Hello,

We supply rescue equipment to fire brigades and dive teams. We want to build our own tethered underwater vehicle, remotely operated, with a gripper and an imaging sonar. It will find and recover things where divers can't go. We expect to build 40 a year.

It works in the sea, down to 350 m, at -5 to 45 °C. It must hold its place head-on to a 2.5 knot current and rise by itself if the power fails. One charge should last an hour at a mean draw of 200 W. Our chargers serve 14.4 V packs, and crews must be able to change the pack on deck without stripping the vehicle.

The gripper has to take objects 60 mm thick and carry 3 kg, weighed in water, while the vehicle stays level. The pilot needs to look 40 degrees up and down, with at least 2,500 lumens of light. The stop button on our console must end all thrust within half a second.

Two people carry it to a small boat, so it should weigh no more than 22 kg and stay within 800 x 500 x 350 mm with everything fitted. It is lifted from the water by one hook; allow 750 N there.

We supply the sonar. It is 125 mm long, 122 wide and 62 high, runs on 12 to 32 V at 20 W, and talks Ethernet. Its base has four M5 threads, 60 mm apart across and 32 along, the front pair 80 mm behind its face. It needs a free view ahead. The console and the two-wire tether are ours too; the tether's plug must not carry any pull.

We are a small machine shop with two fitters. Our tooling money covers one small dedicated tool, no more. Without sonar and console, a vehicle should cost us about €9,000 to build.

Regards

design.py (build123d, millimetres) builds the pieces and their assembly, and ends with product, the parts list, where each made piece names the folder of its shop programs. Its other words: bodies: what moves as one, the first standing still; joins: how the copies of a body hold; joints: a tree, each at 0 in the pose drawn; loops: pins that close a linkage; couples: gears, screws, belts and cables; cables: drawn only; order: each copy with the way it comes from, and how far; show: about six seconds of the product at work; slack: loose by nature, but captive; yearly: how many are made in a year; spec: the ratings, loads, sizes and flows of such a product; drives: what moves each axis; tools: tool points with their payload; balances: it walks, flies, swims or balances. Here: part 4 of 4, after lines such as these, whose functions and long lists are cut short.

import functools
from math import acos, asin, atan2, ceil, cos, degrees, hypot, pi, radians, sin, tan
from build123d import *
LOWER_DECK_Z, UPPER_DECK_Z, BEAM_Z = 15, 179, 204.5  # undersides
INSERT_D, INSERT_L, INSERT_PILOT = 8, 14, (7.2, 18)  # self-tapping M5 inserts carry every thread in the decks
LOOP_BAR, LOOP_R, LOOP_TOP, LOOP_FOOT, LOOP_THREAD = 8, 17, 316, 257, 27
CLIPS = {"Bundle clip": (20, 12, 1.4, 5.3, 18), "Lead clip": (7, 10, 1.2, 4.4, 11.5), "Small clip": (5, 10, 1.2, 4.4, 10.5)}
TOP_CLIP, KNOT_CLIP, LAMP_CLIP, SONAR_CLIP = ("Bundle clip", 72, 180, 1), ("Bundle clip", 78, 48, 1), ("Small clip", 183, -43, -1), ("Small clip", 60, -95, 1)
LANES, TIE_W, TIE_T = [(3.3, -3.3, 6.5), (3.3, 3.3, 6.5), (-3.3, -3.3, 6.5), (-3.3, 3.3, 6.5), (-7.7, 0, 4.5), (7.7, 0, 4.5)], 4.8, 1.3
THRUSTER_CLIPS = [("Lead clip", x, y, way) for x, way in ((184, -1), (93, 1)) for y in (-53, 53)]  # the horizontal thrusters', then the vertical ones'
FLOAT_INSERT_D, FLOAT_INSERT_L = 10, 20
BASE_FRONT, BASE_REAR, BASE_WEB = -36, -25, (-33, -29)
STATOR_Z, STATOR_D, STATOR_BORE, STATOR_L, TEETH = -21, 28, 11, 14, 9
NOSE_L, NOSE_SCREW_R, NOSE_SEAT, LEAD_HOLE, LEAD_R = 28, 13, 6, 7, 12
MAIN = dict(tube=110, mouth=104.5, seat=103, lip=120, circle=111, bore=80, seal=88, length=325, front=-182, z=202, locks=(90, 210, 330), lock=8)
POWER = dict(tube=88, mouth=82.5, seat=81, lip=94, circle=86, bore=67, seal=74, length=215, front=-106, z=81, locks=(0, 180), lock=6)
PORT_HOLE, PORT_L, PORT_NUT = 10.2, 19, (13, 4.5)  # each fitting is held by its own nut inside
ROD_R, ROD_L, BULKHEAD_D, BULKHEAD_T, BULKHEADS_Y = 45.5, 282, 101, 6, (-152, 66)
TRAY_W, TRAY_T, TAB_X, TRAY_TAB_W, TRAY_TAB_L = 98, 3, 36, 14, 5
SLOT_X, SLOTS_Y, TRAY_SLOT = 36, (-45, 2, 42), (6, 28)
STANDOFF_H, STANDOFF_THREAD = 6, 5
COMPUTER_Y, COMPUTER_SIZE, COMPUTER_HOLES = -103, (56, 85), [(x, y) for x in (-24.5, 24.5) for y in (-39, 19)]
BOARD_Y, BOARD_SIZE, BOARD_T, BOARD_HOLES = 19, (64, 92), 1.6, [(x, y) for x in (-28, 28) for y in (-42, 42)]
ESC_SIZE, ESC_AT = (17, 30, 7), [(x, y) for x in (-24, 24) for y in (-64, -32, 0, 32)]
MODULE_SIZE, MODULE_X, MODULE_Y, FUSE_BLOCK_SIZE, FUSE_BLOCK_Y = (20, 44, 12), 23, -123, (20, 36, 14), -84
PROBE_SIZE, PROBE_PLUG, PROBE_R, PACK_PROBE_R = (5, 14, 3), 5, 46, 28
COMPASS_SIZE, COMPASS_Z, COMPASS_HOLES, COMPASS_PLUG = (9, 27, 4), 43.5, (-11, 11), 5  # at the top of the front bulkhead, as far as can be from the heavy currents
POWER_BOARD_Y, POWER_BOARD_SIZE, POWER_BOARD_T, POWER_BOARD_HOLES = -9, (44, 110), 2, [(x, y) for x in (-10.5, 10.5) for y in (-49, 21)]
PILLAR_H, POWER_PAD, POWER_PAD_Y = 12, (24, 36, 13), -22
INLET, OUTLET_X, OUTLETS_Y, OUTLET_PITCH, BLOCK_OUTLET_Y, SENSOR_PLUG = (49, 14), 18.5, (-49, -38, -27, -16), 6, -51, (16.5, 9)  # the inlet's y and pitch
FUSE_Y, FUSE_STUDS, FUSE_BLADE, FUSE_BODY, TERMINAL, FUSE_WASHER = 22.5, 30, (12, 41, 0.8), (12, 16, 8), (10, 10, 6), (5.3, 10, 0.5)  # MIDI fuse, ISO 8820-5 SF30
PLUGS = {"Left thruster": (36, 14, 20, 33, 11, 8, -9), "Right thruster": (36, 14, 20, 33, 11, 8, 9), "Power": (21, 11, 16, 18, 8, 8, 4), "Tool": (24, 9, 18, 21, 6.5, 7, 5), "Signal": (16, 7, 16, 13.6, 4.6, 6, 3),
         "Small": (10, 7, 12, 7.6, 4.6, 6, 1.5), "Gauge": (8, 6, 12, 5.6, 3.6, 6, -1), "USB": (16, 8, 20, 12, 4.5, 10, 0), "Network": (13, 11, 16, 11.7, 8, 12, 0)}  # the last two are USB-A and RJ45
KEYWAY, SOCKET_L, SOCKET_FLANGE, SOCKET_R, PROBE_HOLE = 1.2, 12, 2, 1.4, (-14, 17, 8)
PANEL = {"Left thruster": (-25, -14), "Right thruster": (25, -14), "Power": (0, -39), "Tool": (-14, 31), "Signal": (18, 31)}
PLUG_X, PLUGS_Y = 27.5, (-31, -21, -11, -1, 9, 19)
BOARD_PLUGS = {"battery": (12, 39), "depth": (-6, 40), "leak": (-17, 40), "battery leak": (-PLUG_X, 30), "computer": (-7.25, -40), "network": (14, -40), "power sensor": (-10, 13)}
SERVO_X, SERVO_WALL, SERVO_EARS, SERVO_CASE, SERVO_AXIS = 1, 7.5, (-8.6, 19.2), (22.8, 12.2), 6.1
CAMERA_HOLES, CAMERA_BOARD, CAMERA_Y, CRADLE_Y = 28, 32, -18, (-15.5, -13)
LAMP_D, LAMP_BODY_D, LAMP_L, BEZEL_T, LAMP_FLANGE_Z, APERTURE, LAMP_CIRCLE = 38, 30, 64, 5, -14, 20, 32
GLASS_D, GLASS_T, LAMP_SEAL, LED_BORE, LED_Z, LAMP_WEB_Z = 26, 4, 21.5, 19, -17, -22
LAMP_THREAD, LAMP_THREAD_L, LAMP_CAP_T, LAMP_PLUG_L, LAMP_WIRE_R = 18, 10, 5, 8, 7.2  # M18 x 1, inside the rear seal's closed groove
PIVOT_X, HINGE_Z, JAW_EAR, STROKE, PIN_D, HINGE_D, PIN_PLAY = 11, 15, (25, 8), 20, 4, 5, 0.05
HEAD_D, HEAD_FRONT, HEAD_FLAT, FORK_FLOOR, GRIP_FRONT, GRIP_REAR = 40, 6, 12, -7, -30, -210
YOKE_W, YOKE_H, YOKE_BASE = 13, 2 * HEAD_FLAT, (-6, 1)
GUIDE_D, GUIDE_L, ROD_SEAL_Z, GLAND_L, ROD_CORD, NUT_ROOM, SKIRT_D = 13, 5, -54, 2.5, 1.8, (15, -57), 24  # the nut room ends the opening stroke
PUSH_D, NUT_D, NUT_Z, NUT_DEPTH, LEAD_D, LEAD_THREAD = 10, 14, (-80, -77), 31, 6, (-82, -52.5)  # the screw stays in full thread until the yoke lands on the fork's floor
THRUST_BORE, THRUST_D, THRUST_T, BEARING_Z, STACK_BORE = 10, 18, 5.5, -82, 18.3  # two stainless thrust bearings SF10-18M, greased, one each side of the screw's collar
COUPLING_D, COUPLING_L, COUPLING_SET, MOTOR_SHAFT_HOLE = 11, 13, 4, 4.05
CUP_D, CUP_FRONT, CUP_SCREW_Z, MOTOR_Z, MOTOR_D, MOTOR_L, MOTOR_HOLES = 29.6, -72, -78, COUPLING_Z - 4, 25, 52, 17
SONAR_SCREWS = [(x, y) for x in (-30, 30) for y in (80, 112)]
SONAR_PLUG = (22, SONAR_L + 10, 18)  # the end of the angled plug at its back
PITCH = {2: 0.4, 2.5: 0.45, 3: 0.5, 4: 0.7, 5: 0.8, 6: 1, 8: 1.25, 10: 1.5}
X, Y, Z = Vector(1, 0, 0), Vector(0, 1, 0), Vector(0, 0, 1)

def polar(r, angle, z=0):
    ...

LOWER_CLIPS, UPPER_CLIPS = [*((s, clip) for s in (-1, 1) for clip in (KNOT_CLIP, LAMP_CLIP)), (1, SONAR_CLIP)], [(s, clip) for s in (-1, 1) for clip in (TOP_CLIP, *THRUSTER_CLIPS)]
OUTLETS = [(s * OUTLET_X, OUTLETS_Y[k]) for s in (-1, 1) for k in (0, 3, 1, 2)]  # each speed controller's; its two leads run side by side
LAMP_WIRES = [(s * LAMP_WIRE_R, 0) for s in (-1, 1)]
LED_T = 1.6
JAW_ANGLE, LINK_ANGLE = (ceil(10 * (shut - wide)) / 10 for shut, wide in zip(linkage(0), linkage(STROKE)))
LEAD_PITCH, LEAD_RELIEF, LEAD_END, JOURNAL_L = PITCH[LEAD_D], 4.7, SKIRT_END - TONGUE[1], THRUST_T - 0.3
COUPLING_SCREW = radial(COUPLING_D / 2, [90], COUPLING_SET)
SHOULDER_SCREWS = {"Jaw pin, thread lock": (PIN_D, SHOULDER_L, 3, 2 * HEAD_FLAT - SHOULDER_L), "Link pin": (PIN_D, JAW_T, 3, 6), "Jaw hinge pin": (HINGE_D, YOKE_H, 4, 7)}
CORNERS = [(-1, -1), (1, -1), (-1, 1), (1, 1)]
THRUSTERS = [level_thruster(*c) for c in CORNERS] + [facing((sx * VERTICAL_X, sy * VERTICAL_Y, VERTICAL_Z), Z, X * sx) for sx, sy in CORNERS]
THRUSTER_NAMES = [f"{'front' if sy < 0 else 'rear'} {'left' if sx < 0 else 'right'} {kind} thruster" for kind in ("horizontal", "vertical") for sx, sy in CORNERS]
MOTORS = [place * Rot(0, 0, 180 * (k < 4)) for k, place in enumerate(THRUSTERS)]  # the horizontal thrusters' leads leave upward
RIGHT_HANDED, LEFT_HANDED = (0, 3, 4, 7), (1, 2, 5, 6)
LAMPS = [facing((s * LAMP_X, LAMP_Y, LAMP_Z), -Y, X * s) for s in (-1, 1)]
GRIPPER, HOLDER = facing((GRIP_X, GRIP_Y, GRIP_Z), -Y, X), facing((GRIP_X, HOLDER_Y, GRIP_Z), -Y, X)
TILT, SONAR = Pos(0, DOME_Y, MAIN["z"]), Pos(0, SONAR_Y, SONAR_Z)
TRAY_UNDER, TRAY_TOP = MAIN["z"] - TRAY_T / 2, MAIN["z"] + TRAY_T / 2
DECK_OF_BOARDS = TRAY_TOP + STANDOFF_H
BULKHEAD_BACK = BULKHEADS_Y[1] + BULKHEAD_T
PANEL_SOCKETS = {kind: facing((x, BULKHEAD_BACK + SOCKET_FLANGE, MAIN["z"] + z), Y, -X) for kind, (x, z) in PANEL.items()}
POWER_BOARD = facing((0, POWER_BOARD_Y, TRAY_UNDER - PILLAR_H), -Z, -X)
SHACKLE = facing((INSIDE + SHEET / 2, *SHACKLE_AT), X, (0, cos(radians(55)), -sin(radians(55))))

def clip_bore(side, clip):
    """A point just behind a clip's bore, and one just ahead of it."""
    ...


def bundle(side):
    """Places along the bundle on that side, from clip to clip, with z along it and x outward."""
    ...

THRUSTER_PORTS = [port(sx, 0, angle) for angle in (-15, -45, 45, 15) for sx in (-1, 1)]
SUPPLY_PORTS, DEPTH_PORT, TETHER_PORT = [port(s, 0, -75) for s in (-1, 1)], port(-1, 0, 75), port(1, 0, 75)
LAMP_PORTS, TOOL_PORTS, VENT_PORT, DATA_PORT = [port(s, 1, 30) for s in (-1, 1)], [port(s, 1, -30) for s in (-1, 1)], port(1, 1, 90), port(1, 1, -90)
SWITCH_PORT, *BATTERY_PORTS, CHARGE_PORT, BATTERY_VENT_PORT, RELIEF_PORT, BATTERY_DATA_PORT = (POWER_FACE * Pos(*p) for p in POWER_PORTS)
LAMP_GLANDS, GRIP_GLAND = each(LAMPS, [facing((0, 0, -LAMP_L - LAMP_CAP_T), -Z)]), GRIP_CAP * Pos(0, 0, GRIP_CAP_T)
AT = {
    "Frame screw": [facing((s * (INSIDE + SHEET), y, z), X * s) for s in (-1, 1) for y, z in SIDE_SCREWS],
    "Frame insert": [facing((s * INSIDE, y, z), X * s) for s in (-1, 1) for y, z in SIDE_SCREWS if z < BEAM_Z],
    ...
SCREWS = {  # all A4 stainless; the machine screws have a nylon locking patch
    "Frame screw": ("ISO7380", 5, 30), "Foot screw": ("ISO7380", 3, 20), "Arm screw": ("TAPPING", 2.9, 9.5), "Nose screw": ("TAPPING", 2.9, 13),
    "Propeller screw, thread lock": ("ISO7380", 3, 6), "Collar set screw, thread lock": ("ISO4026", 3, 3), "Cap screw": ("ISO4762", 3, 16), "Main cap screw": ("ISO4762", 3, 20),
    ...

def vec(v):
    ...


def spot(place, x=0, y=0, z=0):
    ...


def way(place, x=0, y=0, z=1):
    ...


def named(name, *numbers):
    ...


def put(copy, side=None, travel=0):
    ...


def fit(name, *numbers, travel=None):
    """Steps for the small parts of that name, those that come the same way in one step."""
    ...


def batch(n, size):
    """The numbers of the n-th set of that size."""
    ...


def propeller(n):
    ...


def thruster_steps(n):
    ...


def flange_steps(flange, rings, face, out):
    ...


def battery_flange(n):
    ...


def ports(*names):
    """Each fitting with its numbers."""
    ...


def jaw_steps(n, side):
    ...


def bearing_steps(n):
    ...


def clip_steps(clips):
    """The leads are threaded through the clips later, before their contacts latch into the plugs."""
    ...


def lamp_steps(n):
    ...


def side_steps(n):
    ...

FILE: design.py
TAPED = ("Speed controller", "Tether modem", "Network switch", "Fuse block", "Power board pad")
# The rear caps are wired last, beside the vehicle: each lead's crimped contacts pass through its port and nut, and then latch into their plug.
# The plugs are mated in the open, before the tube slides over the tray. For service the straps come off, and tube and dome are drawn forward.
ORDER = [
    *(step for n in range(1, 9) for step in thruster_steps(n)), lamp_steps(1), lamp_steps(2),
    {"group": "lead screw", "steps": [put("Lead screw-1"), *bearing_steps(1), *bearing_steps(2)]},
    {"group": "gripper drive", "steps": [{"put": ["Gripper gearmotor-1", "Gripper gearmotor shaft-1"]}, put("Gripper controller-1", Y, 5), put("Motor cup-1", -Y, 16), *fit("Motor screw", travel=60),
                                         put("Drive coupling-1", -Y, 52), *fit("Lead set screw, thread lock", travel=15), put("@lead screw", -Y, 42), put("Push rod-1", -Y, 30)]},
    {"group": "gripper cap", "steps": [put("Gripper cap-1"), put("Gripper O-ring-3", -Y, 15), put("Gripper O-ring-4", -Y, 10), *ports(("Thin penetrator", 7))]},
    jaw_steps(1, "Left"), jaw_steps(2, "Right"),
    {"group": "gripper", "steps": [put("Gripper head-1"), put("Gripper O-ring-1", Y, 72), put("Gripper O-ring-2", Y, 67), put("Rod seal-1", -Y, 62), put("Rod guide bush-1", -Y, 60), put("Yoke guide bush-1", -Y, 35),
                                   put("@gripper drive", Y, 110), *fit("Gripper screw", 5, 6), put("Yoke-1", -Y, 54), *fit("Spring pin", travel=34), put("@left jaw", -X, 30), put("@right jaw", X, 30),
                                   *fit("Jaw hinge pin", travel=YOKE_H + 9), *fit("Hinge nut", travel=9), *fit("Jaw pin, thread lock", travel=28), put("Gripper tube-1", Y, 160), put("@gripper cap", Y, 22),
                                   *fit("Gripper screw", 1, 2, 3, 4)]},
    {"group": "battery front cap", "steps": [put("Battery hull front cap-1"), put("Battery pad-1", Y, 5)]},
    {"group": "battery front", "steps": [*battery_flange(1), put("@battery front cap", -Y, 8), *fit("Cap screw", *batch(2, 6))]},
    {"group": "battery rear", "steps": battery_flange(2)},
    {"group": "battery hull", "steps": [put("Battery hull tube-1"), put("@battery front", -Y, 26), put("Battery liner-1", Y, 195), put("@battery rear", Y, 26), *fit("Battery lock screw")]},
    {"group": "power board", "steps": [put("Power board-1"), *fit("Fuse terminal", travel=5), *fit("Main fuse", travel=5), *fit("Fuse washer", travel=3), *fit("Fuse screw")]},
    {"group": "tray", "steps": [put("Tray-1"), *({"put": [rail], "from": vec(Z), "travel": 5} for rail in named("Heat rail", 1, 2)), *fit("Rail screw"), *fit("Gap pad", travel=5),
                                *(step for name in TAPED for step in fit(name, travel=15)), *fit("Standoff", travel=5), *fit("Pillar", travel=15), put("@power board", -Z, 15),
                                put("Computer pad-1", Z, 8), put("Computer-1", Z, 5), put("Routing board-1", Z, 5), *fit("Board screw"), *fit("USB plug", travel=11), *fit("Network plug", travel=13)]},
    {"group": "plug panel", "steps": [put("Plug panel-1"), *(step for kind in PANEL for step in fit(f"{kind} socket", travel=SOCKET_L))]},
    {"group": "bulkhead", "steps": [put("Bulkhead-1"), *fit("Compass", travel=5), *fit("Compass screw")]},
    {"group": "camera", "steps": [put("Camera bracket-1"), {"put": ["Tilt servo-1", "Tilt servo output-1"], "from": vec(X), "travel": 20}, *fit("Servo screw")]},
    {"group": "electronics", "steps": [*flange_steps("Electronics hull rear flange-1", named("Electronics hull O-ring", 3, 4), "Electronics cap O-ring-1", Y), *fit("Leak probe", 1, travel=5), *fit("Tray rod", travel=10),
                                       *fit("Tray nut", travel=238), put("@plug panel", -Y, 235), put("@tray", -Y, 10), put("@bulkhead", -Y, 15), *fit("Tray lock nut", travel=8), put("@camera", -Y, 5), *fit("Bracket screw"),
                                       {"put": ["Camera cradle-1"], "path": [[2.8, 0, 0], [0, -25, 0]]}, *fit("Spline screw"), put("Tilt pin-1", -X, 12), put("Camera-1", -Y, 5), *fit("Camera screw")]},
    {"group": "dome", "steps": [*flange_steps("Electronics hull flange-1", named("Electronics hull O-ring", 1, 2), "Electronics face O-ring-1", -Y), put("Dome-1", -Y, 5), put("Dome ring-1", -Y, 55), *fit("Cap screw", *batch(1, 6))]},
    {"group": "tube", "steps": [put("Electronics hull tube-1"), put("@dome", -Y, 26), *fit("Lock screw", 1, 2, 3)]},
    *({"group": f"deck {n}", "steps": [put(f"Upper deck-{n}"), *fit("Frame insert", *batch(n, 9)[3:], travel=INSERT_L + 2), *clip_steps([c for c in UPPER_CLIPS if c[0] == 2 * n - 3])]} for n in (1, 2)),
    {"group": "upper deck", "steps": [put("Upper cradle-1"), *(put(lug, Y, 5) for lug in named("Cradle lug", 1, 2)), *fit("Cradle screw", 1, 2), put("@deck 1", Z, 30), put("@deck 2", Z, 30), *fit("Lug screw", *batch(1, 4)),
                                      *(put(lug, -Z, 5) for lug in named("Cradle lug", 3, 4)), *fit("Lug screw", *batch(2, 4)), put("Upper cradle-2", Y, 5), *fit("Cradle screw", 3, 4),
                                      *(step for t in range(1, 5) for step in (put(f"@thruster {t}", -Z, 10), *fit("Foot screw", *batch(t, 4))))]},
    side_steps(1), side_steps(2),
    {"group": "lifting plate", "steps": [put("Lifting loop-1"), {"put": named("Loop jam nut"), "from": vec(-Z), "travel": 27}, put("Lifting plate-1", -Z, 23), *fit("Loop nut", travel=12)]},
    {"group": "float", "steps": [put("Float-1"), *fit("Float insert", travel=22)]},
    put("Lower deck-1"), *fit("Frame insert", 1, 2, 3, 10, 11, 12, travel=INSERT_L + 2), *fit("Ballast insert", travel=INSERT_L + 2), *fit("Ballast", travel=4), *fit("Ballast screw"), *clip_steps(LOWER_CLIPS),
    {"put": named("Lower cradle", 1, 2), "from": vec(Z), "travel": 10}, put("Gripper clamp-1", Z, 10), *fit("Deck washer", *batch(1, 6), travel=3), *fit("Deck screw"),
    put("@battery hull", Z, 55), {"put": named("Lower strap", 1, 2), "from": vec(Z), "travel": 50}, *fit("Strap screw", *batch(2, 4)),
    put("@gripper", -Y, 120), *fit("Thumb screw", travel=25),
    put("@side 1", -X, 110), *fit("Frame screw", 1, 2, 3), put("@upper deck", X, 110), *fit("Frame screw", *range(4, 10)), put("@side 2", X, 110), *fit("Frame screw", *range(14, 23)),
    put("Sonar spacer-1", -Y, 70), {"put": ["Sonar-1", "Sonar bezel-1"], "from": vec(-Y), "travel": 140}, *fit("Deck washer", 7, 8, 9, 10, travel=3), *fit("Sonar screw"),
    {"group": "main cap", "steps": [put("Electronics hull cap-1"), *ports(("Depth sensor",), ("Vent plug", 1), ("Thin penetrator", 1, 2, 3, 4, 8), ("Thick penetrator", *range(1, 11)), ("Tether socket",)), *fit("Port nut", *range(1, 19), travel=8)]},
    {"group": "battery cap", "steps": [put("Battery hull rear cap-1"), *ports(("Thick penetrator", 11, 12), ("Thin penetrator", 9), ("Main switch",), ("Vent plug", 2), ("Relief valve",), ("Charge socket",)),
                                       *fit("Port nut", *range(19, 26), travel=11), *fit("Leak probe", 2, travel=12)]},
    {"group": "electronics hull", "steps": [put("@electronics"), put("@main cap", Y, 10), *fit("Main cap screw"),
                                            *({"put": [f"{kind} plug-1"], "path": [[0, 10, 0], vec((X * x if abs(x) > abs(z) else Z * z).normalized() * 100)]} for kind, (x, z) in PANEL.items()), put("@tube", -Y, 385), *fit("Lock screw", 4, 5, 6)]},
    put("@electronics hull", Z, 130), {"put": named("Upper strap", 1, 2), "from": vec(Z), "travel": 60}, *fit("Strap screw", *batch(1, 4)),
    {"group": "battery sleeve", "steps": [put("Battery sleeve-1"), put("Battery pad-2", -Y, 5)]},
    {"group": "battery", "steps": [put("Battery-1"), *fit("Power plug", 2, travel=10), *fit("Small plug", travel=8), *fit("Gauge plug", travel=8), put("@battery sleeve", Y, 20)]},
    put("@battery", Y, 230), put("@battery cap", Y, 12), *fit("Cap screw", *batch(3, 6)),
    {"put": named("Cable tie"), "in_place": "tied"},
    {"put": named("Post", 1, 2), "from": vec(Z), "travel": 10}, put("@lifting plate", Z, 10), *fit("Post screw"), put("@float", Z, 125), *fit("Float screw", travel=UPPER_DECK_Z + 10), put("Shackle-1", Y, 30), put("Shackle pin-1", X, 32),
]


# ================================================================ cables
def cable(d, points, finish="black rubber", bodies=()):
    """A cable through points on the frame; bodies names those of its first points that lie on another body."""
    points = [Vector(p) for p in points]
    runs = [Vector(), *((b - a) / (b - a).length ** 2 for a, b in zip(points, points[1:])), Vector()]
    ways = [(a + b).normalized() for a, b in zip(runs, runs[1:])]  # along the arc through each point and its neighbours
    return {"d": d, "finish": finish, "through": [[bodies[k] if k < len(bodies) else "frame", [round(c, 1) for c in p], [round(c, 3) for c in w]] for k, (p, w) in enumerate(zip(points, ways))]}


def through(place, outer=26):
    """Straight out through a penetrator."""
    return [spot(place, z=z) for z in (-PORT_L, -4, outer - 8, outer)]


def loom(s, lane, gland):
    """From a port round behind the hull, then through both clips of that side's bundle."""
    across, above, _ = LANES[lane]
    run = [spot(place, across, s * above) for place in bundle(s)]
    start, end = spot(gland, z=26), Vector(run[0].X, spot(gland, z=26).Y, run[0].Z)
    turn = [(start + end) / 2 + (start - end) / 2 * cos(radians(a)) + Y * (end - start).length / 2 * sin(radians(a)) for a in (30, 90, 150)]
    return [*through(gland), *turn, *run]


def beside(s, points):
    return [(s * x, y, z) for x, y, z in points]


def thruster_cable(k):
    """From the lower clip it rises between the two vertical jets to its own clip under the upper deck, and keeps outside them to its motor."""
    s, fore = CORNERS[k % 4]
    rise, run = [([(88, 18, 43), (118, -2, 84), (164, -14, 146), (181, -31, 169)], [(185, -100, 175), (183, -126, 174), (175, -143, 170)]),
                 ([(87, 18, 50), (118, 0, 94), (163, 13, 146), (181, 31, 169)], [(185, 100, 175), (183, 126, 174), (175, 143, 170)]),
                 ([(76, 18, 43), (84, -4, 84), (91, -14, 142), (93, -30, 169)], [(94, -74, 170), (96, -88, 165), (100, -101, 169)]),
                 ([(76, 18, 51), (84, 2, 94), (91, 13, 142), (93, 30, 169)], [(94, 74, 170), (96, 88, 165), (100, 101, 169)])][k // 2]
    motor = [spot(MOTORS[k], -r, 0, z) for r, z in ((31, -64), (24.5, -56), (14.5, -44), (LEAD_R, -35), (LEAD_R, STATOR_Z))]
    return cable(6.5, [*loom(s, k // 2, THRUSTER_PORTS[k]), *beside(s, rise), *clip_bore(s, THRUSTER_CLIPS[k // 2])[::-fore], *beside(s, run), *motor])


def coil(start, port, most):
    """From the battery about once round its hull's axis, within the radius most, to a port: the cap can be drawn 100 off with all plugged in."""
    end = spot(port, z=-PORT_L)
    (r0, a0), (r1, a1) = ((min(hypot(p.X, p.Z - POWER["z"]), most), degrees(atan2(p.Z - POWER["z"], p.X))) for p in (start, end))
    turn = [polar(max(r0 + (r1 - r0) * k / 9, most - 4), a0 + ((a1 - a0 - 240) % 360 + 240) * k / 9, start.Y + 8 + (end.Y - start.Y - 16) * k / 9) for k in range(1, 9)]
    return [start, *((p.X, p.Z, POWER["z"] + p.Y) for p in turn), end]


def bow(start, port):
    """From the panel to a port, bowed toward the hull's axis: the slack lets the plug come out."""
    end, axis = spot(port, z=-PORT_L), Vector(0, 0, MAIN["z"])
    middle = (start + end) / 2
    return [start, start + Y * 3, middle - Vector(middle.X, 0, middle.Z - axis.Z).normalized() * 9, end - Y * 3, end]


def plug_back(kind, x=0, n=0):
    return spot(AT[f"{kind} plug"][n], z=PLUGS[kind][2]) + X * x


def socket_back(kind, x=0, z=0):
    """The last stretch of a lead to a socket of the panel."""
    return [spot(PANEL_SOCKETS[kind], z=-SOCKET_L - gap) + (x, 0, z) for gap in (5, 0)]


def plug(x, y):
    return Vector(x, BOARD_Y + y, DECK_OF_BOARDS + BOARD_T + 6)


def over(a, b, rise):
    """A short lead that arches from a to b."""
    a, b = Vector(a), Vector(b)
    return [a, a * 0.85 + b * 0.15 + Z * rise * 0.8, (a + b) / 2 + Z * rise, a * 0.15 + b * 0.85 + Z * rise * 0.8, b]


def under(x, y, depth):
    return Vector(x, y, TRAY_UNDER - depth)


def down_slot(s, y):
    return [(s * SLOT_X, y, MAIN["z"] + z) for z in (11, -11)]


def up_from_below(s, start, lane, y):
    """From a module at the tray's front along its underside, and up through the rear slot."""
    return [start, start + (0, 2, -11), *(under(s * lane[0], at, lane[1]) for at in (start.Y + 26, start.Y + 32, y - 30, y - 24)), under(s * (SLOT_X - 1), y - 5, 18), *down_slot(s, y)[::-1]]


def to_socket(s, y, kind, x, z):
    """On from that slot to a socket in the panel's upper half."""
    return [(s * (SLOT_X - 7), y + 3, MAIN["z"] + 28 + z), *socket_back(kind, x, z)]


def on_power_board(x, y, rise=0):
    return spot(POWER_BOARD, -x, y, POWER_BOARD_T + rise)


THRUSTER_SOCKETS = {-1: "Left thruster", 1: "Right thruster"}


def motor_lead(k):
    s = CORNERS[k % 4][0]
    (x, y), (lane, depth) = ESC_AT[4 * (s > 0) + k // 2], ((41, 17), (42, 12), (42, 7), (29, 15))[k // 2]
    run = [under(s * (lane - 6), y + 24, depth + 4), under(s * lane, min(y + 44, 45), depth)] if k < 6 else []
    return cable(4.5, [under(x, y + 12.5, ESC_SIZE[2]), under(x + s * 2, y + 16, ESC_SIZE[2] + 6), *run, *socket_back(THRUSTER_SOCKETS[s], s * (min(lane, 40) - 25), 12.5 - depth)])


POLES_OF = ((1, "red plastic"), (-1, "black plastic"))  # plus is on the right
HEADER = Vector(-24, COMPUTER_Y + 10, DECK_OF_BOARDS + 10 + BOARD_T)
FUSED = [under(s * 7.8, FUSE_BLOCK_Y + y, FUSE_BLOCK_SIZE[2]) for y in (0, -7, 7) for s in (-1, 1)]  # lamps; gripper and sonar; inlet and routing board
MODEM, SWITCH_MODULE = ([under(s * MODULE_X, MODULE_Y + y, MODULE_SIZE[2]) for y in (-19, 19)] for s in (1, -1))
SERVO_LEAD = [*(spot(TILT, *p) for p in ((-11, -SERVO_AXIS, 4), (-11, -7, 9), (-11, 6, 15), (-6, 38, 22), (-2, 56, 26))), (22, -110, 229), (28, -66, 232), plug(26, -10) + Z * 12, plug(PLUG_X, PLUGS_Y[5])]
USB_END, NETWORK_END = plug_back("USB"), plug_back("Network")
COMPASS_END, PROBE_ENDS = spot(AT["Compass"][0], 0, COMPASS_PLUG, COMPASS_SIZE[2]), [spot(place, 0, PROBE_PLUG, PROBE_SIZE[2]) for place in AT["Leak probe"]]

# Rails
#   14.4 V, 80 A: battery with its protection and electronic switch (worked by the main switch) -> power plugs -> power board: main fuse -> shunt -> planes.
#     The computer reads the shunt, holds the eight thrusters (17 A each at most, on 30 A speed controllers) to 65 A together, and warns of a low battery.
#     It also reads the cells' temperature: from 50 C it warns and cuts the thrust back, so that the protection (60 C) never opens at depth.
#   16.8 V, 5 A: charge socket -> the battery's protection, with the vent plug out. The relief valve lets out the gas of a failing cell.
#   14.4 V from the power board through the fuse block: lamp drivers (2.2 A, fuse 3 A), gripper controller (6 A, fuse 7.5 A),
#     sonar (2 A, fuse 3 A, own regulator), routing board (1.5 A, fuse 3 A).
#   5 V, 3 A from the routing board: computer and USB camera, tilt servo, tether modem, network switch. 3.3 V: pulse generator, watchdog, sensors, leak probes.
#   The two thick cables between the hulls are single cores; the thin one has the battery's SMBus and its hull's leak probe. It, the thruster, lamp and tool cables and the grey leads hold all their cores in one jacket.
# Signals
#   Computer -> I2C -> routing board -> pulses to speed controllers 1 to 8, lamp drivers, gripper controller and tilt servo.
#   Depth sensor, the power board's sensor and both leak probes -> routing board. Compass and the battery's gauge -> I2C ports of their own on the computer.
#   Computer, sonar and tether modem -> network switch. Tether modem -> tether socket.
#   The tether belongs to the surface station; its grip hangs in the shackle, so that the socket carries no pull.
#   The stop button is on the surface console. While it is out, the computer passes the console's heartbeat to the routing board's watchdog, which alone
#     enables the pulse generator. A stop, a lost link, a hung computer or a stuck bus ends all pulses within 0.25 s, and without pulses every drive switches off.
CABLES = [
    # outside the hulls
    *(thruster_cable(k) for k in range(8)),
    *(cable(6.5, [*through(SUPPLY_PORTS[s > 0]), (s * 9, 212, 157), (s * 7, 221, 133), (s * 9, 208, 108), (s * 10.5, 182, 99), *through(BATTERY_PORTS[s > 0])[::-1]]) for s in (-1, 1)),
    cable(4.5, [*through(DATA_PORT), (0, 215, 170), (0, 223, 133), (0, 208, 96), (0, 180, 82), *through(BATTERY_DATA_PORT)[::-1]]),
    *(cable(4.5, [*loom(s, 5, LAMP_PORTS[s > 0]), *beside(s, [(94, 20, 37), (136, 2, 33), (174, -15, 33)]), *clip_bore(s, LAMP_CLIP), *beside(s, [(184, -90, 34), (176, -135, 52)]),
                  *through(LAMP_GLANDS[s > 0])[::-1], spot(LAMPS[s > 0], z=LAMP_WEB_Z - 18)]) for s in (-1, 1)),
    cable(4.5, [*loom(-1, 4, TOOL_PORTS[0]), (-75, 20, 46), (-97, -12, 55), *through(GRIP_GLAND)[::-1], spot(GRIPPER, z=MOTOR_Z - MOTOR_L - 9)]),
    cable(4.5, [*loom(1, 4, TOOL_PORTS[1]), (67, 5, 35), (62, -50, 33), *clip_bore(1, SONAR_CLIP), (60, -119, 41), (54, -133, 62), *(spot(SONAR, *SONAR_PLUG) + X * x for x in (13, 0))]),
    # from the caps to the plugs
    *(cable(4.5, bow(plug_back(THRUSTER_SOCKETS[CORNERS[k % 4][0]], CORNERS[k % 4][0] * (4, -12, -4, 11)[k // 2]), port)) for k, port in enumerate(THRUSTER_PORTS)),
    *(cable(3, bow(plug_back("Tool", x), port), "grey plastic") for x, port in zip((-3, 9, -9, 3), LAMP_PORTS + TOOL_PORTS)),
    *(cable(3, bow(plug_back("Signal", x), port), "grey plastic") for x, port in zip((-5, 0, 5), (DEPTH_PORT, TETHER_PORT, DATA_PORT))),
    *(cable(5, bow(plug_back("Power", s * 5), SUPPLY_PORTS[s > 0]), colour) for s, colour in POLES_OF),
    *(cable(5, coil(plug_back("Power", s * 5, 1), BATTERY_PORTS[s > 0], 26), colour) for s, colour in POLES_OF),
    *(cable(1.8, coil(plug_back("Small", x + s), port * Pos(s * 1.5, 0), 25 + s), colour) for x, port in ((2.2, SWITCH_PORT), (-2.2, CHARGE_PORT)) for s, colour in POLES_OF),
    cable(3, coil(plug_back("Gauge"), BATTERY_DATA_PORT, 18), "grey plastic"),
    cable(1.5, [PROBE_ENDS[1], PROBE_ENDS[1] + (0, -9, 2), PROBE_ENDS[1] * 0.4 + spot(BATTERY_DATA_PORT, z=-PORT_L) * 0.6 - Y * 11, spot(BATTERY_DATA_PORT, 0, -1, -PORT_L - 4), spot(BATTERY_DATA_PORT, 0, -1, -PORT_L)], "white plastic"),
    # power on the tray
    *(cable(5, [*socket_back("Power", s * 5)[::-1], on_power_board(s * 6, INLET[0] + 5, 17), *(on_power_board(s * INLET[1] / 2, INLET[0], rise) for rise in (4, 0))], colour) for s, colour in POLES_OF),
    *(cable(2.6, over(on_power_board(at[0], at[1] + s * OUTLET_PITCH / 2), under(x * 1.15 + s * 1.5, y - 12.5, ESC_SIZE[2]), -17), colour) for (x, y), at in zip(ESC_AT, OUTLETS) for s, colour in POLES_OF),
    *(motor_lead(k) for k in range(8)),
    *(cable(2.6, over(on_power_board(s * OUTLET_PITCH / 2, BLOCK_OUTLET_Y), FUSED[4] + Y * s * 1.5, -14), colour) for s, colour in POLES_OF),
    *(cable(3, [*up_from_below(-1, FUSED[k], (24 + 3.2 * (k % 2), 28 + 3.2 * (k // 2)), 31 + 3.5 * k), *to_socket(-1, 31 + 3.5 * k, "Tool", 8 - 4 * k, 2)], "grey plastic") for k in range(4)),
    cable(3, [*up_from_below(1, FUSED[5], (24, 28), 36), plug(26, 22) + Z * 13, plug(15, 34) + Z * 12, plug(*BOARD_PLUGS["battery"])], "grey plastic"),
    cable(2, [plug(*BOARD_PLUGS["network"]), plug(20, -46) + Z * 7, plug(33, -56) + Z * 3, *down_slot(1, -48), under(32, -78, 21), MODEM[1] + (3, 5, -8), MODEM[1] + X * 3], "grey plastic"),
    cable(2, over(MODEM[1] - X * 3, SWITCH_MODULE[1] + X * 3, -12), "grey plastic"),
    # signals on the tray
    *(cable(1.5, [plug(s * PLUG_X, PLUGS_Y[k]), plug(s * (PLUG_X + 4), PLUGS_Y[k]) + Z * 4, *down_slot(s, slot), under(s * 34, (slot + y - 12) / 2, 14), under(s * 31, y - 12.5, 11), under(s * 29.5, y - 12.5, ESC_SIZE[2])], "white plastic")
      for s in (-1, 1) for k, ((_, y), slot) in enumerate(zip(ESC_AT, (-8, -2, 6, 12)))),
    *(cable(1.5, [plug(s * PLUG_X, y), plug(s * (PLUG_X - 5), y + 4) + Z * 11, *socket_back("Tool", x, -2)], "white plastic") for s, y, x in ((-1, PLUGS_Y[4], -2), (1, PLUGS_Y[4], 8), (-1, PLUGS_Y[5], -5))),

    cable(3, [*up_from_below(-1, SWITCH_MODULE[1], (30.4, 24), 45), *to_socket(-1, 45, "Tool", -9, 0)], "blue plastic"),
    cable(3, [*up_from_below(1, MODEM[1], (27.2, 28), 41), *to_socket(1, 41, "Signal", 4, 0)], "blue plastic"),
    cable(3, over(MODEM[0], SWITCH_MODULE[0], -9), "blue plastic"),
    cable(3, [NETWORK_END, NETWORK_END + (-3, 8, 2), NETWORK_END + (-13, 9, 1), *down_slot(-1, -42), under(-32, -78, 21), SWITCH_MODULE[1] + (-3, 5, -8), SWITCH_MODULE[1] - X * 3], "blue plastic"),
    cable(3, [plug(*BOARD_PLUGS["computer"]), plug(-9, -46) + Z * 16, (-16, -62, 234), HEADER + (2, 8, 12), HEADER], "grey plastic"),
    cable(2, [plug(*BOARD_PLUGS["depth"]), plug(-4, 36) + Z * 8, plug(6, 31) + Z * 15, *socket_back("Signal", -5)], "grey plastic"),
    cable(1.5, [plug(*BOARD_PLUGS["battery leak"]), plug(-22, 27) + Z * 8, plug(5, 27) + Z * 13, *socket_back("Signal", -2, -2)], "white plastic"),
    cable(2, [*socket_back("Signal", 0, 1)[::-1], (10, 10, 236), (-12, -62, 237), HEADER + (2, -2, 12), HEADER - Y * 8], "grey plastic"),
    cable(2, [COMPASS_END, COMPASS_END + (0, 7, -1), (-16, -127, 235), HEADER + (1, -33, 7), HEADER - Y * 34], "grey plastic"),
    cable(2, [*(on_power_board(*SENSOR_PLUG, rise) for rise in (6, 11)), under(30, -16, 27), under(SLOT_X, -34, 19), *down_slot(1, -38)[::-1], plug(26, -40) + Z * 12, plug(-6, 4) + Z * 10, plug(*BOARD_PLUGS["power sensor"])], "grey plastic"),
    cable(1.5, [PROBE_ENDS[0], PROBE_ENDS[0] + (-4, -7, 2), (-24, 106, 170), (-38, 104, 184), (-38, 100, 207), (-20, 88, 218), *((PROBE_HOLE[0], y, MAIN["z"] + PROBE_HOLE[1]) for y in (BULKHEAD_BACK + 4, BULKHEADS_Y[1] - 2)), plug(*BOARD_PLUGS["leak"])], "white plastic"),
    *(cable(1, [spot(lamp, x, 0, LED_Z + LED_T), spot(lamp, x, 0, LAMP_WEB_Z - 3), spot(lamp, x * 0.8, 0, LAMP_WEB_Z - 8)], "red plastic") for lamp in LAMPS for x, _ in LAMP_WIRES),
    cable(2, [spot(TILT, 8, CAMERA_Y + 1, 17.5), spot(TILT, 8, -12, 23), spot(TILT, 12, 12, 31), spot(TILT, 10, 40, 28), spot(TILT, 10, 56, 28), USB_END + (8, -30, 14), USB_END + (5, 6, 11), USB_END + (1, 7, 2), USB_END], bodies=["camera", "camera"]),
    *(cable(1, [Vector(p) + X * dx for p in SERVO_LEAD], colour + " plastic") for dx, colour in ((-1.1, "brown"), (0, "red"), (1.1, "orange"))),
]

# ================================================================ the product
BLACK, ANODISED, STEEL, BLUE = "black plastic", "#1b1c1f anodised", "stainless steel", "#1b8fd0 paint"
ALLOY, A4, POM = "aluminium 6061-T6", "stainless steel 316", "acetal (POM)"
MADE = {
    ("PP", "#232427 plastic"): ["Lower deck", "Side plate", "Upper deck", "Sonar spacer"],  # impact copolymer sheet, black with carbon against the sun
    ("foam", "#e8e25a paint"): ["Float"],
    ("foam", "black rubber"): ["Battery pad"],
    ("PC", BLACK): ["Duct", "Plug panel"],
    ("PC", "clear"): ["Lamp bezel"],
    ("PA12", "black paint"): ["Thruster base", "Nose cone", "Right-hand propeller", "Left-hand propeller"],
    ("PA12", BLACK): ["Camera bracket", "Camera cradle", "Battery sleeve"],
    (ALLOY, ANODISED): ["Beam", "Post", "Lifting plate", "Electronics hull tube", "Electronics hull flange", "Electronics hull rear flange", "Electronics hull cap", "Dome ring", "Battery hull tube", "Battery hull flange",
                        "Battery hull front cap", "Battery hull rear cap", "Battery liner", "Upper cradle", "Upper strap", "Cradle lug", "Lower cradle", "Lower strap", "Lamp body", "Lamp cap", "Lamp mount",
                        "Gripper head", "Gripper tube", "Gripper cap", "Left jaw", "Right jaw", "Jaw link", "Gripper clamp"],
    (ALLOY, "aluminium"): ["Reflector", "Motor cup", "Heat rail"],
    (ALLOY, "#1b8fd0 anodised"): ["Yoke"],
    ("aluminium 5052-H32", "aluminium"): ["Tray"],
    (A4, STEEL): ["Ballast", "Rotor bell", "Thruster shaft", "Shaft collar", "Push rod", "Drive coupling"],
    (A4, "black paint"): ["Lifting loop"],
    ("phosphor bronze", "bronze"): ["Lead screw"],
    (POM, BLACK): ["Bulkhead"],
    ("acrylic", "clear"): ["Dome"],
    ("FR4", "green"): ["Routing board", "Power board"],
}


def thread(male, d, start, end, pitch=None):
    return {"male": male, "d": d, "pitch": pitch or PITCH[d], "from": vec(start), "to": vec(end)}


def unit(what, material, finish, grams, *threads):
    return {"bought": what, "material": material, "finish": finish, "grams": grams, **({"threads": list(threads)} if threads else {})}


def fitting(what, finish, grams):
    return unit(what + ", M10 x 1.5 with O-ring, 400 m", "aluminium, anodised", finish, grams, thread(True, 10, Z * 0, Z * -PORT_L))


MOTOR_NAME = "flooded brushless outrunner motor kit 2814, 9 slots, 12 poles, 350 KV, 16 V 17 A, epoxy potted"
SERVO_NAME = "metal-geared micro servo with potentiometer and splined output, 5 V, 250:1, 0.18 N m"
GEARMOTOR_NAME = "gear motor 25 mm, 9 to 18 V, 34:1, 400 rpm at 16 V, 0.4 N m rated, 0.6 N m peak, with suppression capacitors"
THRUST_NAME = "stainless thrust ball bearing SF10-18M, 10 x 18 x 5.5, static rating 2.2 kN"
SONAR_NAME = "multibeam imaging sonar 750 kHz, 125 x 122 x 62, 12 to 32 V 20 W, Ethernet, 500 m, with its angled plug"
PIECES = {
    **{name: {"folder": name.lower().replace(" ", "_").replace("-", "_"), "material": material, "finish": finish} for (material, finish), names in MADE.items() for name in names},
    **{name: {"bought": f"{standard} {'M' * (standard != 'TAPPING')}{d}x{length}", "material": A4, "finish": STEEL} for name, (standard, d, length) in SCREWS.items()},
    **{name: {"bought": size, "material": A4, "finish": STEEL} for name, size in {"Loop jam nut": "ISO4035 M8", "Loop nut": "ISO7040 M8", "Tray nut": "ISO4032 M3", "Tray lock nut": "ISO10511 M3", "Lamp nut": "ISO10511 M4",
                                                                                 "Tray rod": f"ROD M3x{ROD_L}", "Tilt pin": "ISO2338 3x10", "Link nut": "ISO10511 M3", "Hinge nut": "ISO10511 M4", "Fuse washer": "DIN137 M5"}.items()},
    **{name: {"bought": "ORING " + size, "material": "rubber NBR"} for name, size in {"Electronics hull O-ring": "98x3", "Electronics face O-ring": "88x2", "Electronics cap O-ring": "96x2", "Battery hull O-ring": "76x3",
                                                                                      "Battery face O-ring": "74x2", "Lamp O-ring": "21.5x2", "Gripper O-ring": "27x2", "Rod seal": f"{PUSH_D}x{ROD_CORD}"}.items()},
    "Foot insert": {"bought": "INSERT M3x5"},
    "Lead bearing shaft washer": unit(THRUST_NAME, "stainless steel 440C, hardened", STEEL, 3.1),
    "Lead bearing housing washer": unit(THRUST_NAME, "stainless steel 440C, hardened", STEEL, 2.1),
    "Float insert": unit("potting insert M5, 10 x 20", A4, STEEL, 9, thread(False, 5, Z * 0, Z * FLOAT_INSERT_L)),
    **dict.fromkeys(("Frame insert", "Ballast insert"), unit("self-tapping threaded insert M5, 8 x 14, stainless", A4, STEEL, 2.9, thread(True, INSERT_D, Z * 0, Z * -INSERT_L, -1), thread(False, 5, Z * 0, Z * -INSERT_L))),
    "Cable tie": unit("cable tie 4.8 wide, UV-proof", "PA6", BLACK, 0.7),
    **{kind: unit(f"P-clip, nylon, {CLIPS[kind][0]} mm, UV-proof", "PA6", BLACK, grams) for kind, grams in zip(CLIPS, (2, 0.6, 0.5))},
    "Disc spring": unit("disc spring DIN 2093 A, 18 x 9.2 x 1, stainless, 1150 N", "stainless spring steel 301", STEEL, 1.48),
    "Deck washer": unit("large washer ISO7093 M5, 15 x 1, stainless", A4, STEEL, 1.2),
    "Spring pin": unit("slotted spring pin ISO 8752 2.5 x 24, stainless", A4, STEEL, 0.55),
    "Shackle": unit("wide D shackle 6 mm, 17 inside", A4, STEEL, 28),
    "Shackle pin": unit("wide D shackle 6 mm, 17 inside", A4, STEEL, 8),
    "Stator": unit(MOTOR_NAME, "electrical steel and copper in epoxy", "#3b4a3f plastic", 42),
    "Rotor magnets": unit(MOTOR_NAME, "neodymium magnets and flux ring, sealed in epoxy", "dark grey plastic", 24),
    "Thruster bush": unit("flanged plain bush 5 x 7 x 5, flange 11, plastic", "POM", "#d8d2b0 plastic", 0.3),
    "Rod guide bush": unit("plain bush 10 x 13 x 5, plastic", "POM", "#d8d2b0 plastic", 0.4),
    "Yoke guide bush": unit("plain bush 12 x 14 x 20, plastic", "POM", "#d8d2b0 plastic", 1.2),
    "Battery": unit("lithium-ion battery 4S3P 21700, 14.4 V 15 Ah 90 A, with protection, thermistor, SMBus gauge, electronic switch, charging input and sockets", "lithium-ion cells in shrink sleeve", "blue plastic", 920),
    "Thick penetrator": fitting("cable penetrator for 6.5 mm cable", ANODISED, 8),
    "Thin penetrator": fitting("cable penetrator for 4.5 mm cable", BLUE, 7),
    "Tether socket": fitting("wet-mate bulkhead socket for the tether, 2 contacts", "black rubber", 18),
    "Charge socket": fitting("wet-mate bulkhead socket for the charger, 2 contacts, 10 A, with its dummy plug", "black rubber", 18),
    "Relief valve": fitting("pressure relief valve, opens outward at 0.7 bar", ANODISED, 9),
    "Port nut": unit("bulkhead nut M10 x 1.5, 13 across flats", "aluminium, anodised", ANODISED, 0.9, thread(False, 10, Z * 0, Z * PORT_NUT[1])),
    **{f"{kind} {half}": unit(f"keyed {half}, {what}", "PA6", finish, grams) for kind, what, finish, grams in (
        ("Left thruster", "12 contacts, 23 A, key A", "yellow plastic", 10), ("Right thruster", "12 contacts, 23 A, key B", "yellow plastic", 10), ("Power", "2 contacts, 90 A", "yellow plastic", 6),
        ("Tool", "16 contacts, 8 A", BLACK, 3), ("Signal", "12 contacts, 2 A", "white plastic", 1.5), ("Small", "6 contacts, 8 A", BLACK, 1), ("Gauge", "4 contacts, 2 A", "white plastic", 0.5)) for half in ("plug", "socket") if f"{kind} {half}" in AT},
    "USB plug": unit("USB-A plug of the camera's lead", "PVC", BLACK, 4),
    "Network plug": unit("RJ45 plug with its boot", "PC", "blue plastic", 2),
    "Gap pad": unit("thermal gap pad 3 W/mK, 160 x 12, faced with slip film", "silicone", "#8fa3b8 rubber", 13),
    "Computer pad": unit("thermal gap pad 3 W/mK, 30 x 30 x 7", "silicone", "#8fa3b8 rubber", 16),
    "Power board pad": unit("thermal gap pad 3 W/mK, 24 x 36 x 13, insulating", "silicone", "#8fa3b8 rubber", 28),
    "Vent plug": fitting("vent plug", BLUE, 7),
    "Depth sensor": fitting("pressure sensor 50 bar, I2C", "red paint", 8),
    "Main switch": fitting("sealed rotary switch 24 V 5 A", "red paint", 10),
    **{name: unit(f"hexagon standoff M2.5 x {height}, male and female", material, finish, grams, thread(True, 2.5, Z * 0, Z * -TRAY_T), thread(False, 2.5, Z * height, Z * (height - STANDOFF_THREAD)))
       for name, height, material, finish, grams in (("Standoff", STANDOFF_H, "brass", "brass", 0.9), ("Pillar", PILLAR_H, "PA6", BLACK, 0.3))},
    "Computer": unit("single-board computer 85 x 56 with inertial unit, 5 V 6 W", "FR4", "#1f6b3a plastic", 65),
    "Compass": unit("three-axis compass module, 3.3 V, I2C", "FR4", "#1f6b3a plastic", 1),
    "Speed controller": unit("brushless speed controller, reversible, 7 to 26 V 30 A", "FR4", "#2357a6 plastic", 12),
    "Fuse terminal": unit("solder-in terminal M5, 10 x 10 x 6, 85 A", "brass", "zinc steel", 4.6, thread(False, 5, Z * 0, Z * TERMINAL[2])),
    "Tether modem": unit("two-wire Ethernet modem module, 5 V 2 W", "FR4", "#1f6b3a plastic", 14),
    "Network switch": unit("Ethernet switch module, 3 ports, 5 V 1 W", "FR4", "#1f6b3a plastic", 12),
    "Main fuse": unit("MIDI bolt-down fuse 80 A 32 V", "tinned copper in PA6", "white plastic", 5),
    "Fuse block": unit("block of four mini blade fuses 32 V, 3 to 7.5 A, with return bar", "PA6", BLACK, 18),
    "Leak probe": unit("leak probe, 3.3 V", "FR4", "white plastic", 1),
    "Tilt servo": unit(SERVO_NAME, "pa6, glass-filled", BLACK, 12.7),
    "Tilt servo output": unit(SERVO_NAME, "brass", "brass", 0.7, thread(False, 2, Z * 13.8, Z * 9)),
    "Camera": unit("USB camera module 1080p, 32 x 32, M12 lens, 5 V 1 W", "FR4", BLACK, 14),
    "Lamp window": unit("toughened glass disc 26 x 4", "glass", "clear", 5.3),
    "Lamp LED": unit("LED 12 V 15 W, 1500 lm, on an aluminium-core board", "aluminium", "#f1efc8 plastic", 2),
    "Lamp driver": unit("potted LED driver, 10 to 28 V 15 W, pulse dimming, with thermal fold-back", "epoxy", BLACK, 4),
    "Gripper gearmotor": unit(GEARMOTOR_NAME, "steel", "zinc steel", 84, *(thread(False, 3, (s * MOTOR_HOLES / 2, 0, 0), (s * MOTOR_HOLES / 2, 0, -5)) for s in (-1, 1))),
    "Gripper gearmotor shaft": unit(GEARMOTOR_NAME, "stainless steel 303", STEEL, 2),
    "Gripper controller": unit("brushed motor controller 9 to 18 V 6 A, with stall cut-out", "FR4", "#1f6b3a plastic", 6),
    **{name: unit(f"shoulder screw {d} x {shoulder}, M{thread_d} x {length}, stainless", A4, STEEL, grams, thread(True, thread_d, Z * -shoulder, Z * -(shoulder + length)))
       for (name, (d, shoulder, thread_d, length)), grams in zip(SHOULDER_SCREWS.items(), (3, 2.5, 5.4))},
    "Thumb screw": unit("thumb screw M5 x 20, stainless stud", "aluminium, anodised", BLUE, 8, thread(True, 5, Z * 0, Z * -20)),
    "Sonar": unit(SONAR_NAME, "aluminium, anodised", "#17181a paint", 960, *(thread(False, 5, (x, y, 0), (x, y, 12)) for x, y in SONAR_SCREWS)),
    "Sonar bezel": unit(SONAR_NAME, "aluminium, anodised", BLUE, 12),
}
for piece, planned in {
    "Lamp body": [thread(False, LAMP_THREAD, Z * -LAMP_L, Z * (LAMP_THREAD_L - LAMP_L), 1)],
    "Lamp cap": [thread(True, LAMP_THREAD, Z * 2, Z * LAMP_PLUG_L, 1), thread(False, 10, Z * -LAMP_CAP_T, Z * LAMP_PLUG_L)],
    "Push rod": [thread(False, LEAD_D, Z * NUT_Z[0], Z * (NUT_Z[0] + NUT_DEPTH))],
    "Lead screw": [thread(True, LEAD_D, Z * LEAD_THREAD[0], Z * LEAD_THREAD[1])],
    "Drive coupling": [thread(False, 3, spot(COUPLING_SCREW[0]), spot(COUPLING_SCREW[0], z=(MOTOR_SHAFT_HOLE - COUPLING_D) / 2))],
}.items():
    PIECES[piece]["threads"] = planned

EIGHT = range(1, 9)
SPIN = {name: 360 * (1 if k in RIGHT_HANDED else -1) for k, name in enumerate(THRUSTER_NAMES)}
JAW_SIDES = ((-1, "left"), (1, "right"))

product = {
    "name": "Eight-thruster underwater ROV with gripper and sonar",
    "yearly": 40,
    "pieces": PIECES,
    "bodies": {
        "frame": ["Lower deck-1"],
        **{f"{THRUSTER_NAMES[n - 1]} rotor": [f"Rotor bell-{n}", f"Rotor magnets-{n}", f"Thruster shaft-{n}", f"Shaft collar-{n}", f"Collar set screw, thread lock-{n}", propeller(n), *named("Propeller screw, thread lock", *batch(n, 2))] for n in EIGHT},
        "camera": ["Camera cradle-1", "Camera-1", "Tilt servo output-1", "Tilt pin-1", "Spline screw-1", *named("Camera screw")],
        "push rod": ["Push rod-1", "Yoke-1", "Spring pin-1", "Jaw hinge pin-1", "Hinge nut-1"],
        "lead screw": ["Lead screw-1", *named("Lead bearing shaft washer", 1, 2), "Drive coupling-1", "Gripper gearmotor shaft-1", "Lead set screw, thread lock-1"],
        "shackle": ["Shackle-1", "Shackle pin-1"],
        "left jaw": ["Left jaw-1", "Link pin-1", "Link nut-1"],
        "right jaw": ["Right jaw-1", "Link pin-2", "Link nut-2"],
        "left link": ["Jaw link-1"],
        "right link": ["Jaw link-2"],
    },
    "joins": [  # the foot inserts are heat-set, the bushes and the spring pin are oversize as sold, plugs grip in their sockets, and modules and pads stick on foam or thermal tape
        *(join for n in EIGHT for join in ([f"Stator-{n}", f"Thruster base-{n}", "glue"], [f"Rotor magnets-{n}", f"Rotor bell-{n}", "glue"], [f"Thruster shaft-{n}", f"Rotor bell-{n}", "press"],
                                           *([bush, f"Thruster base-{n}", "press"] for bush in named("Thruster bush", *batch(n, 2))), *([insert, f"Duct-{n}", "press"] for insert in named("Foot insert", *batch(n, 4))))),
        *([insert, "Float-1", "glue"] for insert in named("Float insert")),
        *(join for n in (1, 2) for join in ([f"Upper strap-{n}", "Electronics hull tube-1", "clamp"], [f"Lower strap-{n}", "Battery hull tube-1", "clamp"], [f"Gap pad-{n}", f"Heat rail-{n}", "glue"], [f"Lamp LED-{n}", f"Lamp body-{n}", "glue"],
                                            [f"Lamp driver-{n}", f"Lamp body-{n}", "glue"], [f"Reflector-{n}", f"Lamp body-{n}", "glue"])),
        *([module, "Tray-1", "glue"] for name in TAPED for module in named(name)), ["Computer pad-1", "Tray-1", "glue"],
        ["Leak probe-1", "Electronics hull rear flange-1", "glue"], ["Leak probe-2", "Battery hull rear cap-1", "glue"], *([terminal, "Power board-1", "solder"] for terminal in named("Fuse terminal")),
        *(join for kind in PANEL for join in ([f"{kind} socket-1", "Plug panel-1", "glue"], [f"{kind} plug-1", f"{kind} socket-1", "press"])),
        *([name, "Battery-1", "press"] for name in ("Power plug-2", "Small plug-1", "Gauge plug-1")), ["USB plug-1", "Computer-1", "press"], ["Network plug-1", "Computer-1", "press"],
        ["Battery pad-1", "Battery hull front cap-1", "glue"], ["Battery pad-2", "Battery sleeve-1", "glue"], ["Battery liner-1", "Battery hull tube-1", "glue"],
        ["Yoke guide bush-1", "Gripper head-1", "press"],
        ["Tilt pin-1", "Camera cradle-1", "glue"], ["Tilt servo output-1", "Camera cradle-1", "press"], ["Spring pin-1", "Yoke-1", "press"], ["Spring pin-1", "Push rod-1", "press"], ["Rod guide bush-1", "Gripper head-1", "press"], ["Gripper controller-1", "Gripper gearmotor-1", "solder"],
        ["Gripper clamp-1", "Gripper tube-1", "clamp"],
    ],
    "joints": [
        *({"name": name, "type": "hinge", "on": "frame", "moves": f"{name} rotor", "at": vec(spot(place, z=BASE_REAR)), "axis": way(place)} for name, place in zip(THRUSTER_NAMES, THRUSTERS)),
        {"name": "shackle", "type": "hinge", "on": "frame", "moves": "shackle", "at": vec(SHACKLE.position), "axis": [1, 0, 0], "slack": True},
        {"name": "camera tilt", "type": "hinge", "on": "frame", "moves": "camera", "at": vec(TILT.position), "axis": [1, 0, 0], "range": [-45, 45]},
        {"name": "grip", "type": "slide", "on": "frame", "moves": "push rod", "at": vec(spot(GRIPPER, z=FORK_FLOOR)), "axis": [0, -1, 0], "range": [0, STROKE]},
        {"name": "lead screw", "type": "hinge", "on": "frame", "moves": "lead screw", "at": vec(spot(GRIPPER, z=BEARING_Z)), "axis": [0, -1, 0]},
        *({"name": f"{side} jaw", "type": "hinge", "on": "push rod", "moves": f"{side} jaw", "at": vec(spot(GRIPPER, z=HINGE_Z)), "axis": [0, 0, s], "range": [0, JAW_ANGLE]} for s, side in JAW_SIDES),
        *({"name": f"{side} link", "type": "hinge", "on": "frame", "moves": f"{side} link", "at": vec(spot(GRIPPER, s * PIVOT_X)), "axis": [0, 0, -s], "range": [0, LINK_ANGLE]} for s, side in JAW_SIDES),
    ],
    "loops": [{"between": [f"{side} link", f"{side} jaw"], "at": vec(spot(GRIPPER, s * JAW_EAR[0], 0, JAW_EAR[1])), "axis": [0, 0, 1]} for s, side in JAW_SIDES],
    "couples": [{"follows": "lead screw", "drive": "grip", "ratio": -360 / LEAD_PITCH, "between": ["Lead screw-1", "Push rod-1"]}],  # it is the screw that the motor turns, and the rod that follows
    "drives": [
        *({"joint": THRUSTER_NAMES[n - 1], "by": [f"Stator-{n}", f"Rotor magnets-{n}"], "rated": 0.38, "peak": 0.46, "speed": 21600} for n in EIGHT),
        {"joint": "camera tilt", "by": ["Tilt servo-1", "Tilt servo output-1"], "rated": 0.06, "peak": 0.18, "speed": 400},
        {"joint": "grip", "by": ["Gripper gearmotor-1", "Gripper gearmotor shaft-1"], "rated": 620, "peak": 930, "speed": 6.7},  # through M6 x 1, which locks itself; at 350 m the sea pushes the rod in with 275 N
    ],
    "tools": [{"on": "Gripper head-1", "at": vec(spot(GRIPPER, z=45)), "payload_kg": 3}],
    "balances": True,
    "cables": CABLES,
    "order": ORDER,
    "show": [
        {"move": {**{name: turn * 2 for name, turn in list(SPIN.items())[4:]}, "camera tilt": -40}, "seconds": 1.2, "steady": True},
        {"light": True, "seconds": 0.3},
        {"move": {**{name: turn * 3 for name, turn in SPIN.items()}, "camera tilt": 40, "grip": STROKE}, "seconds": 1.7, "steady": True},
        {"move": {**{name: turn * 5 for name, turn in SPIN.items()}, "grip": 0}, "seconds": 1.7, "steady": True},
        {"move": {**{name: turn * (3 if k < 4 else 7) for k, (name, turn) in enumerate(SPIN.items())}, "camera tilt": 0}, "seconds": 1.2, "steady": True},
    ],
    "spec": {
        "size": [None, None, LOOP_TOP], "grams": 16500,
        "volts": 14.4, "watts": 200, "run_hours": 1,  # the mean of a dive; full thrust takes 1,100 W
        "depth_m": 350, "ip": 68, "use": "underwater, salt water", "celsius": [-5, 45], "ambient": 45,
        "loads": [{"on": "Lifting loop-1", "newtons": 750, "way": [0, 0, 1]}],
    },
}
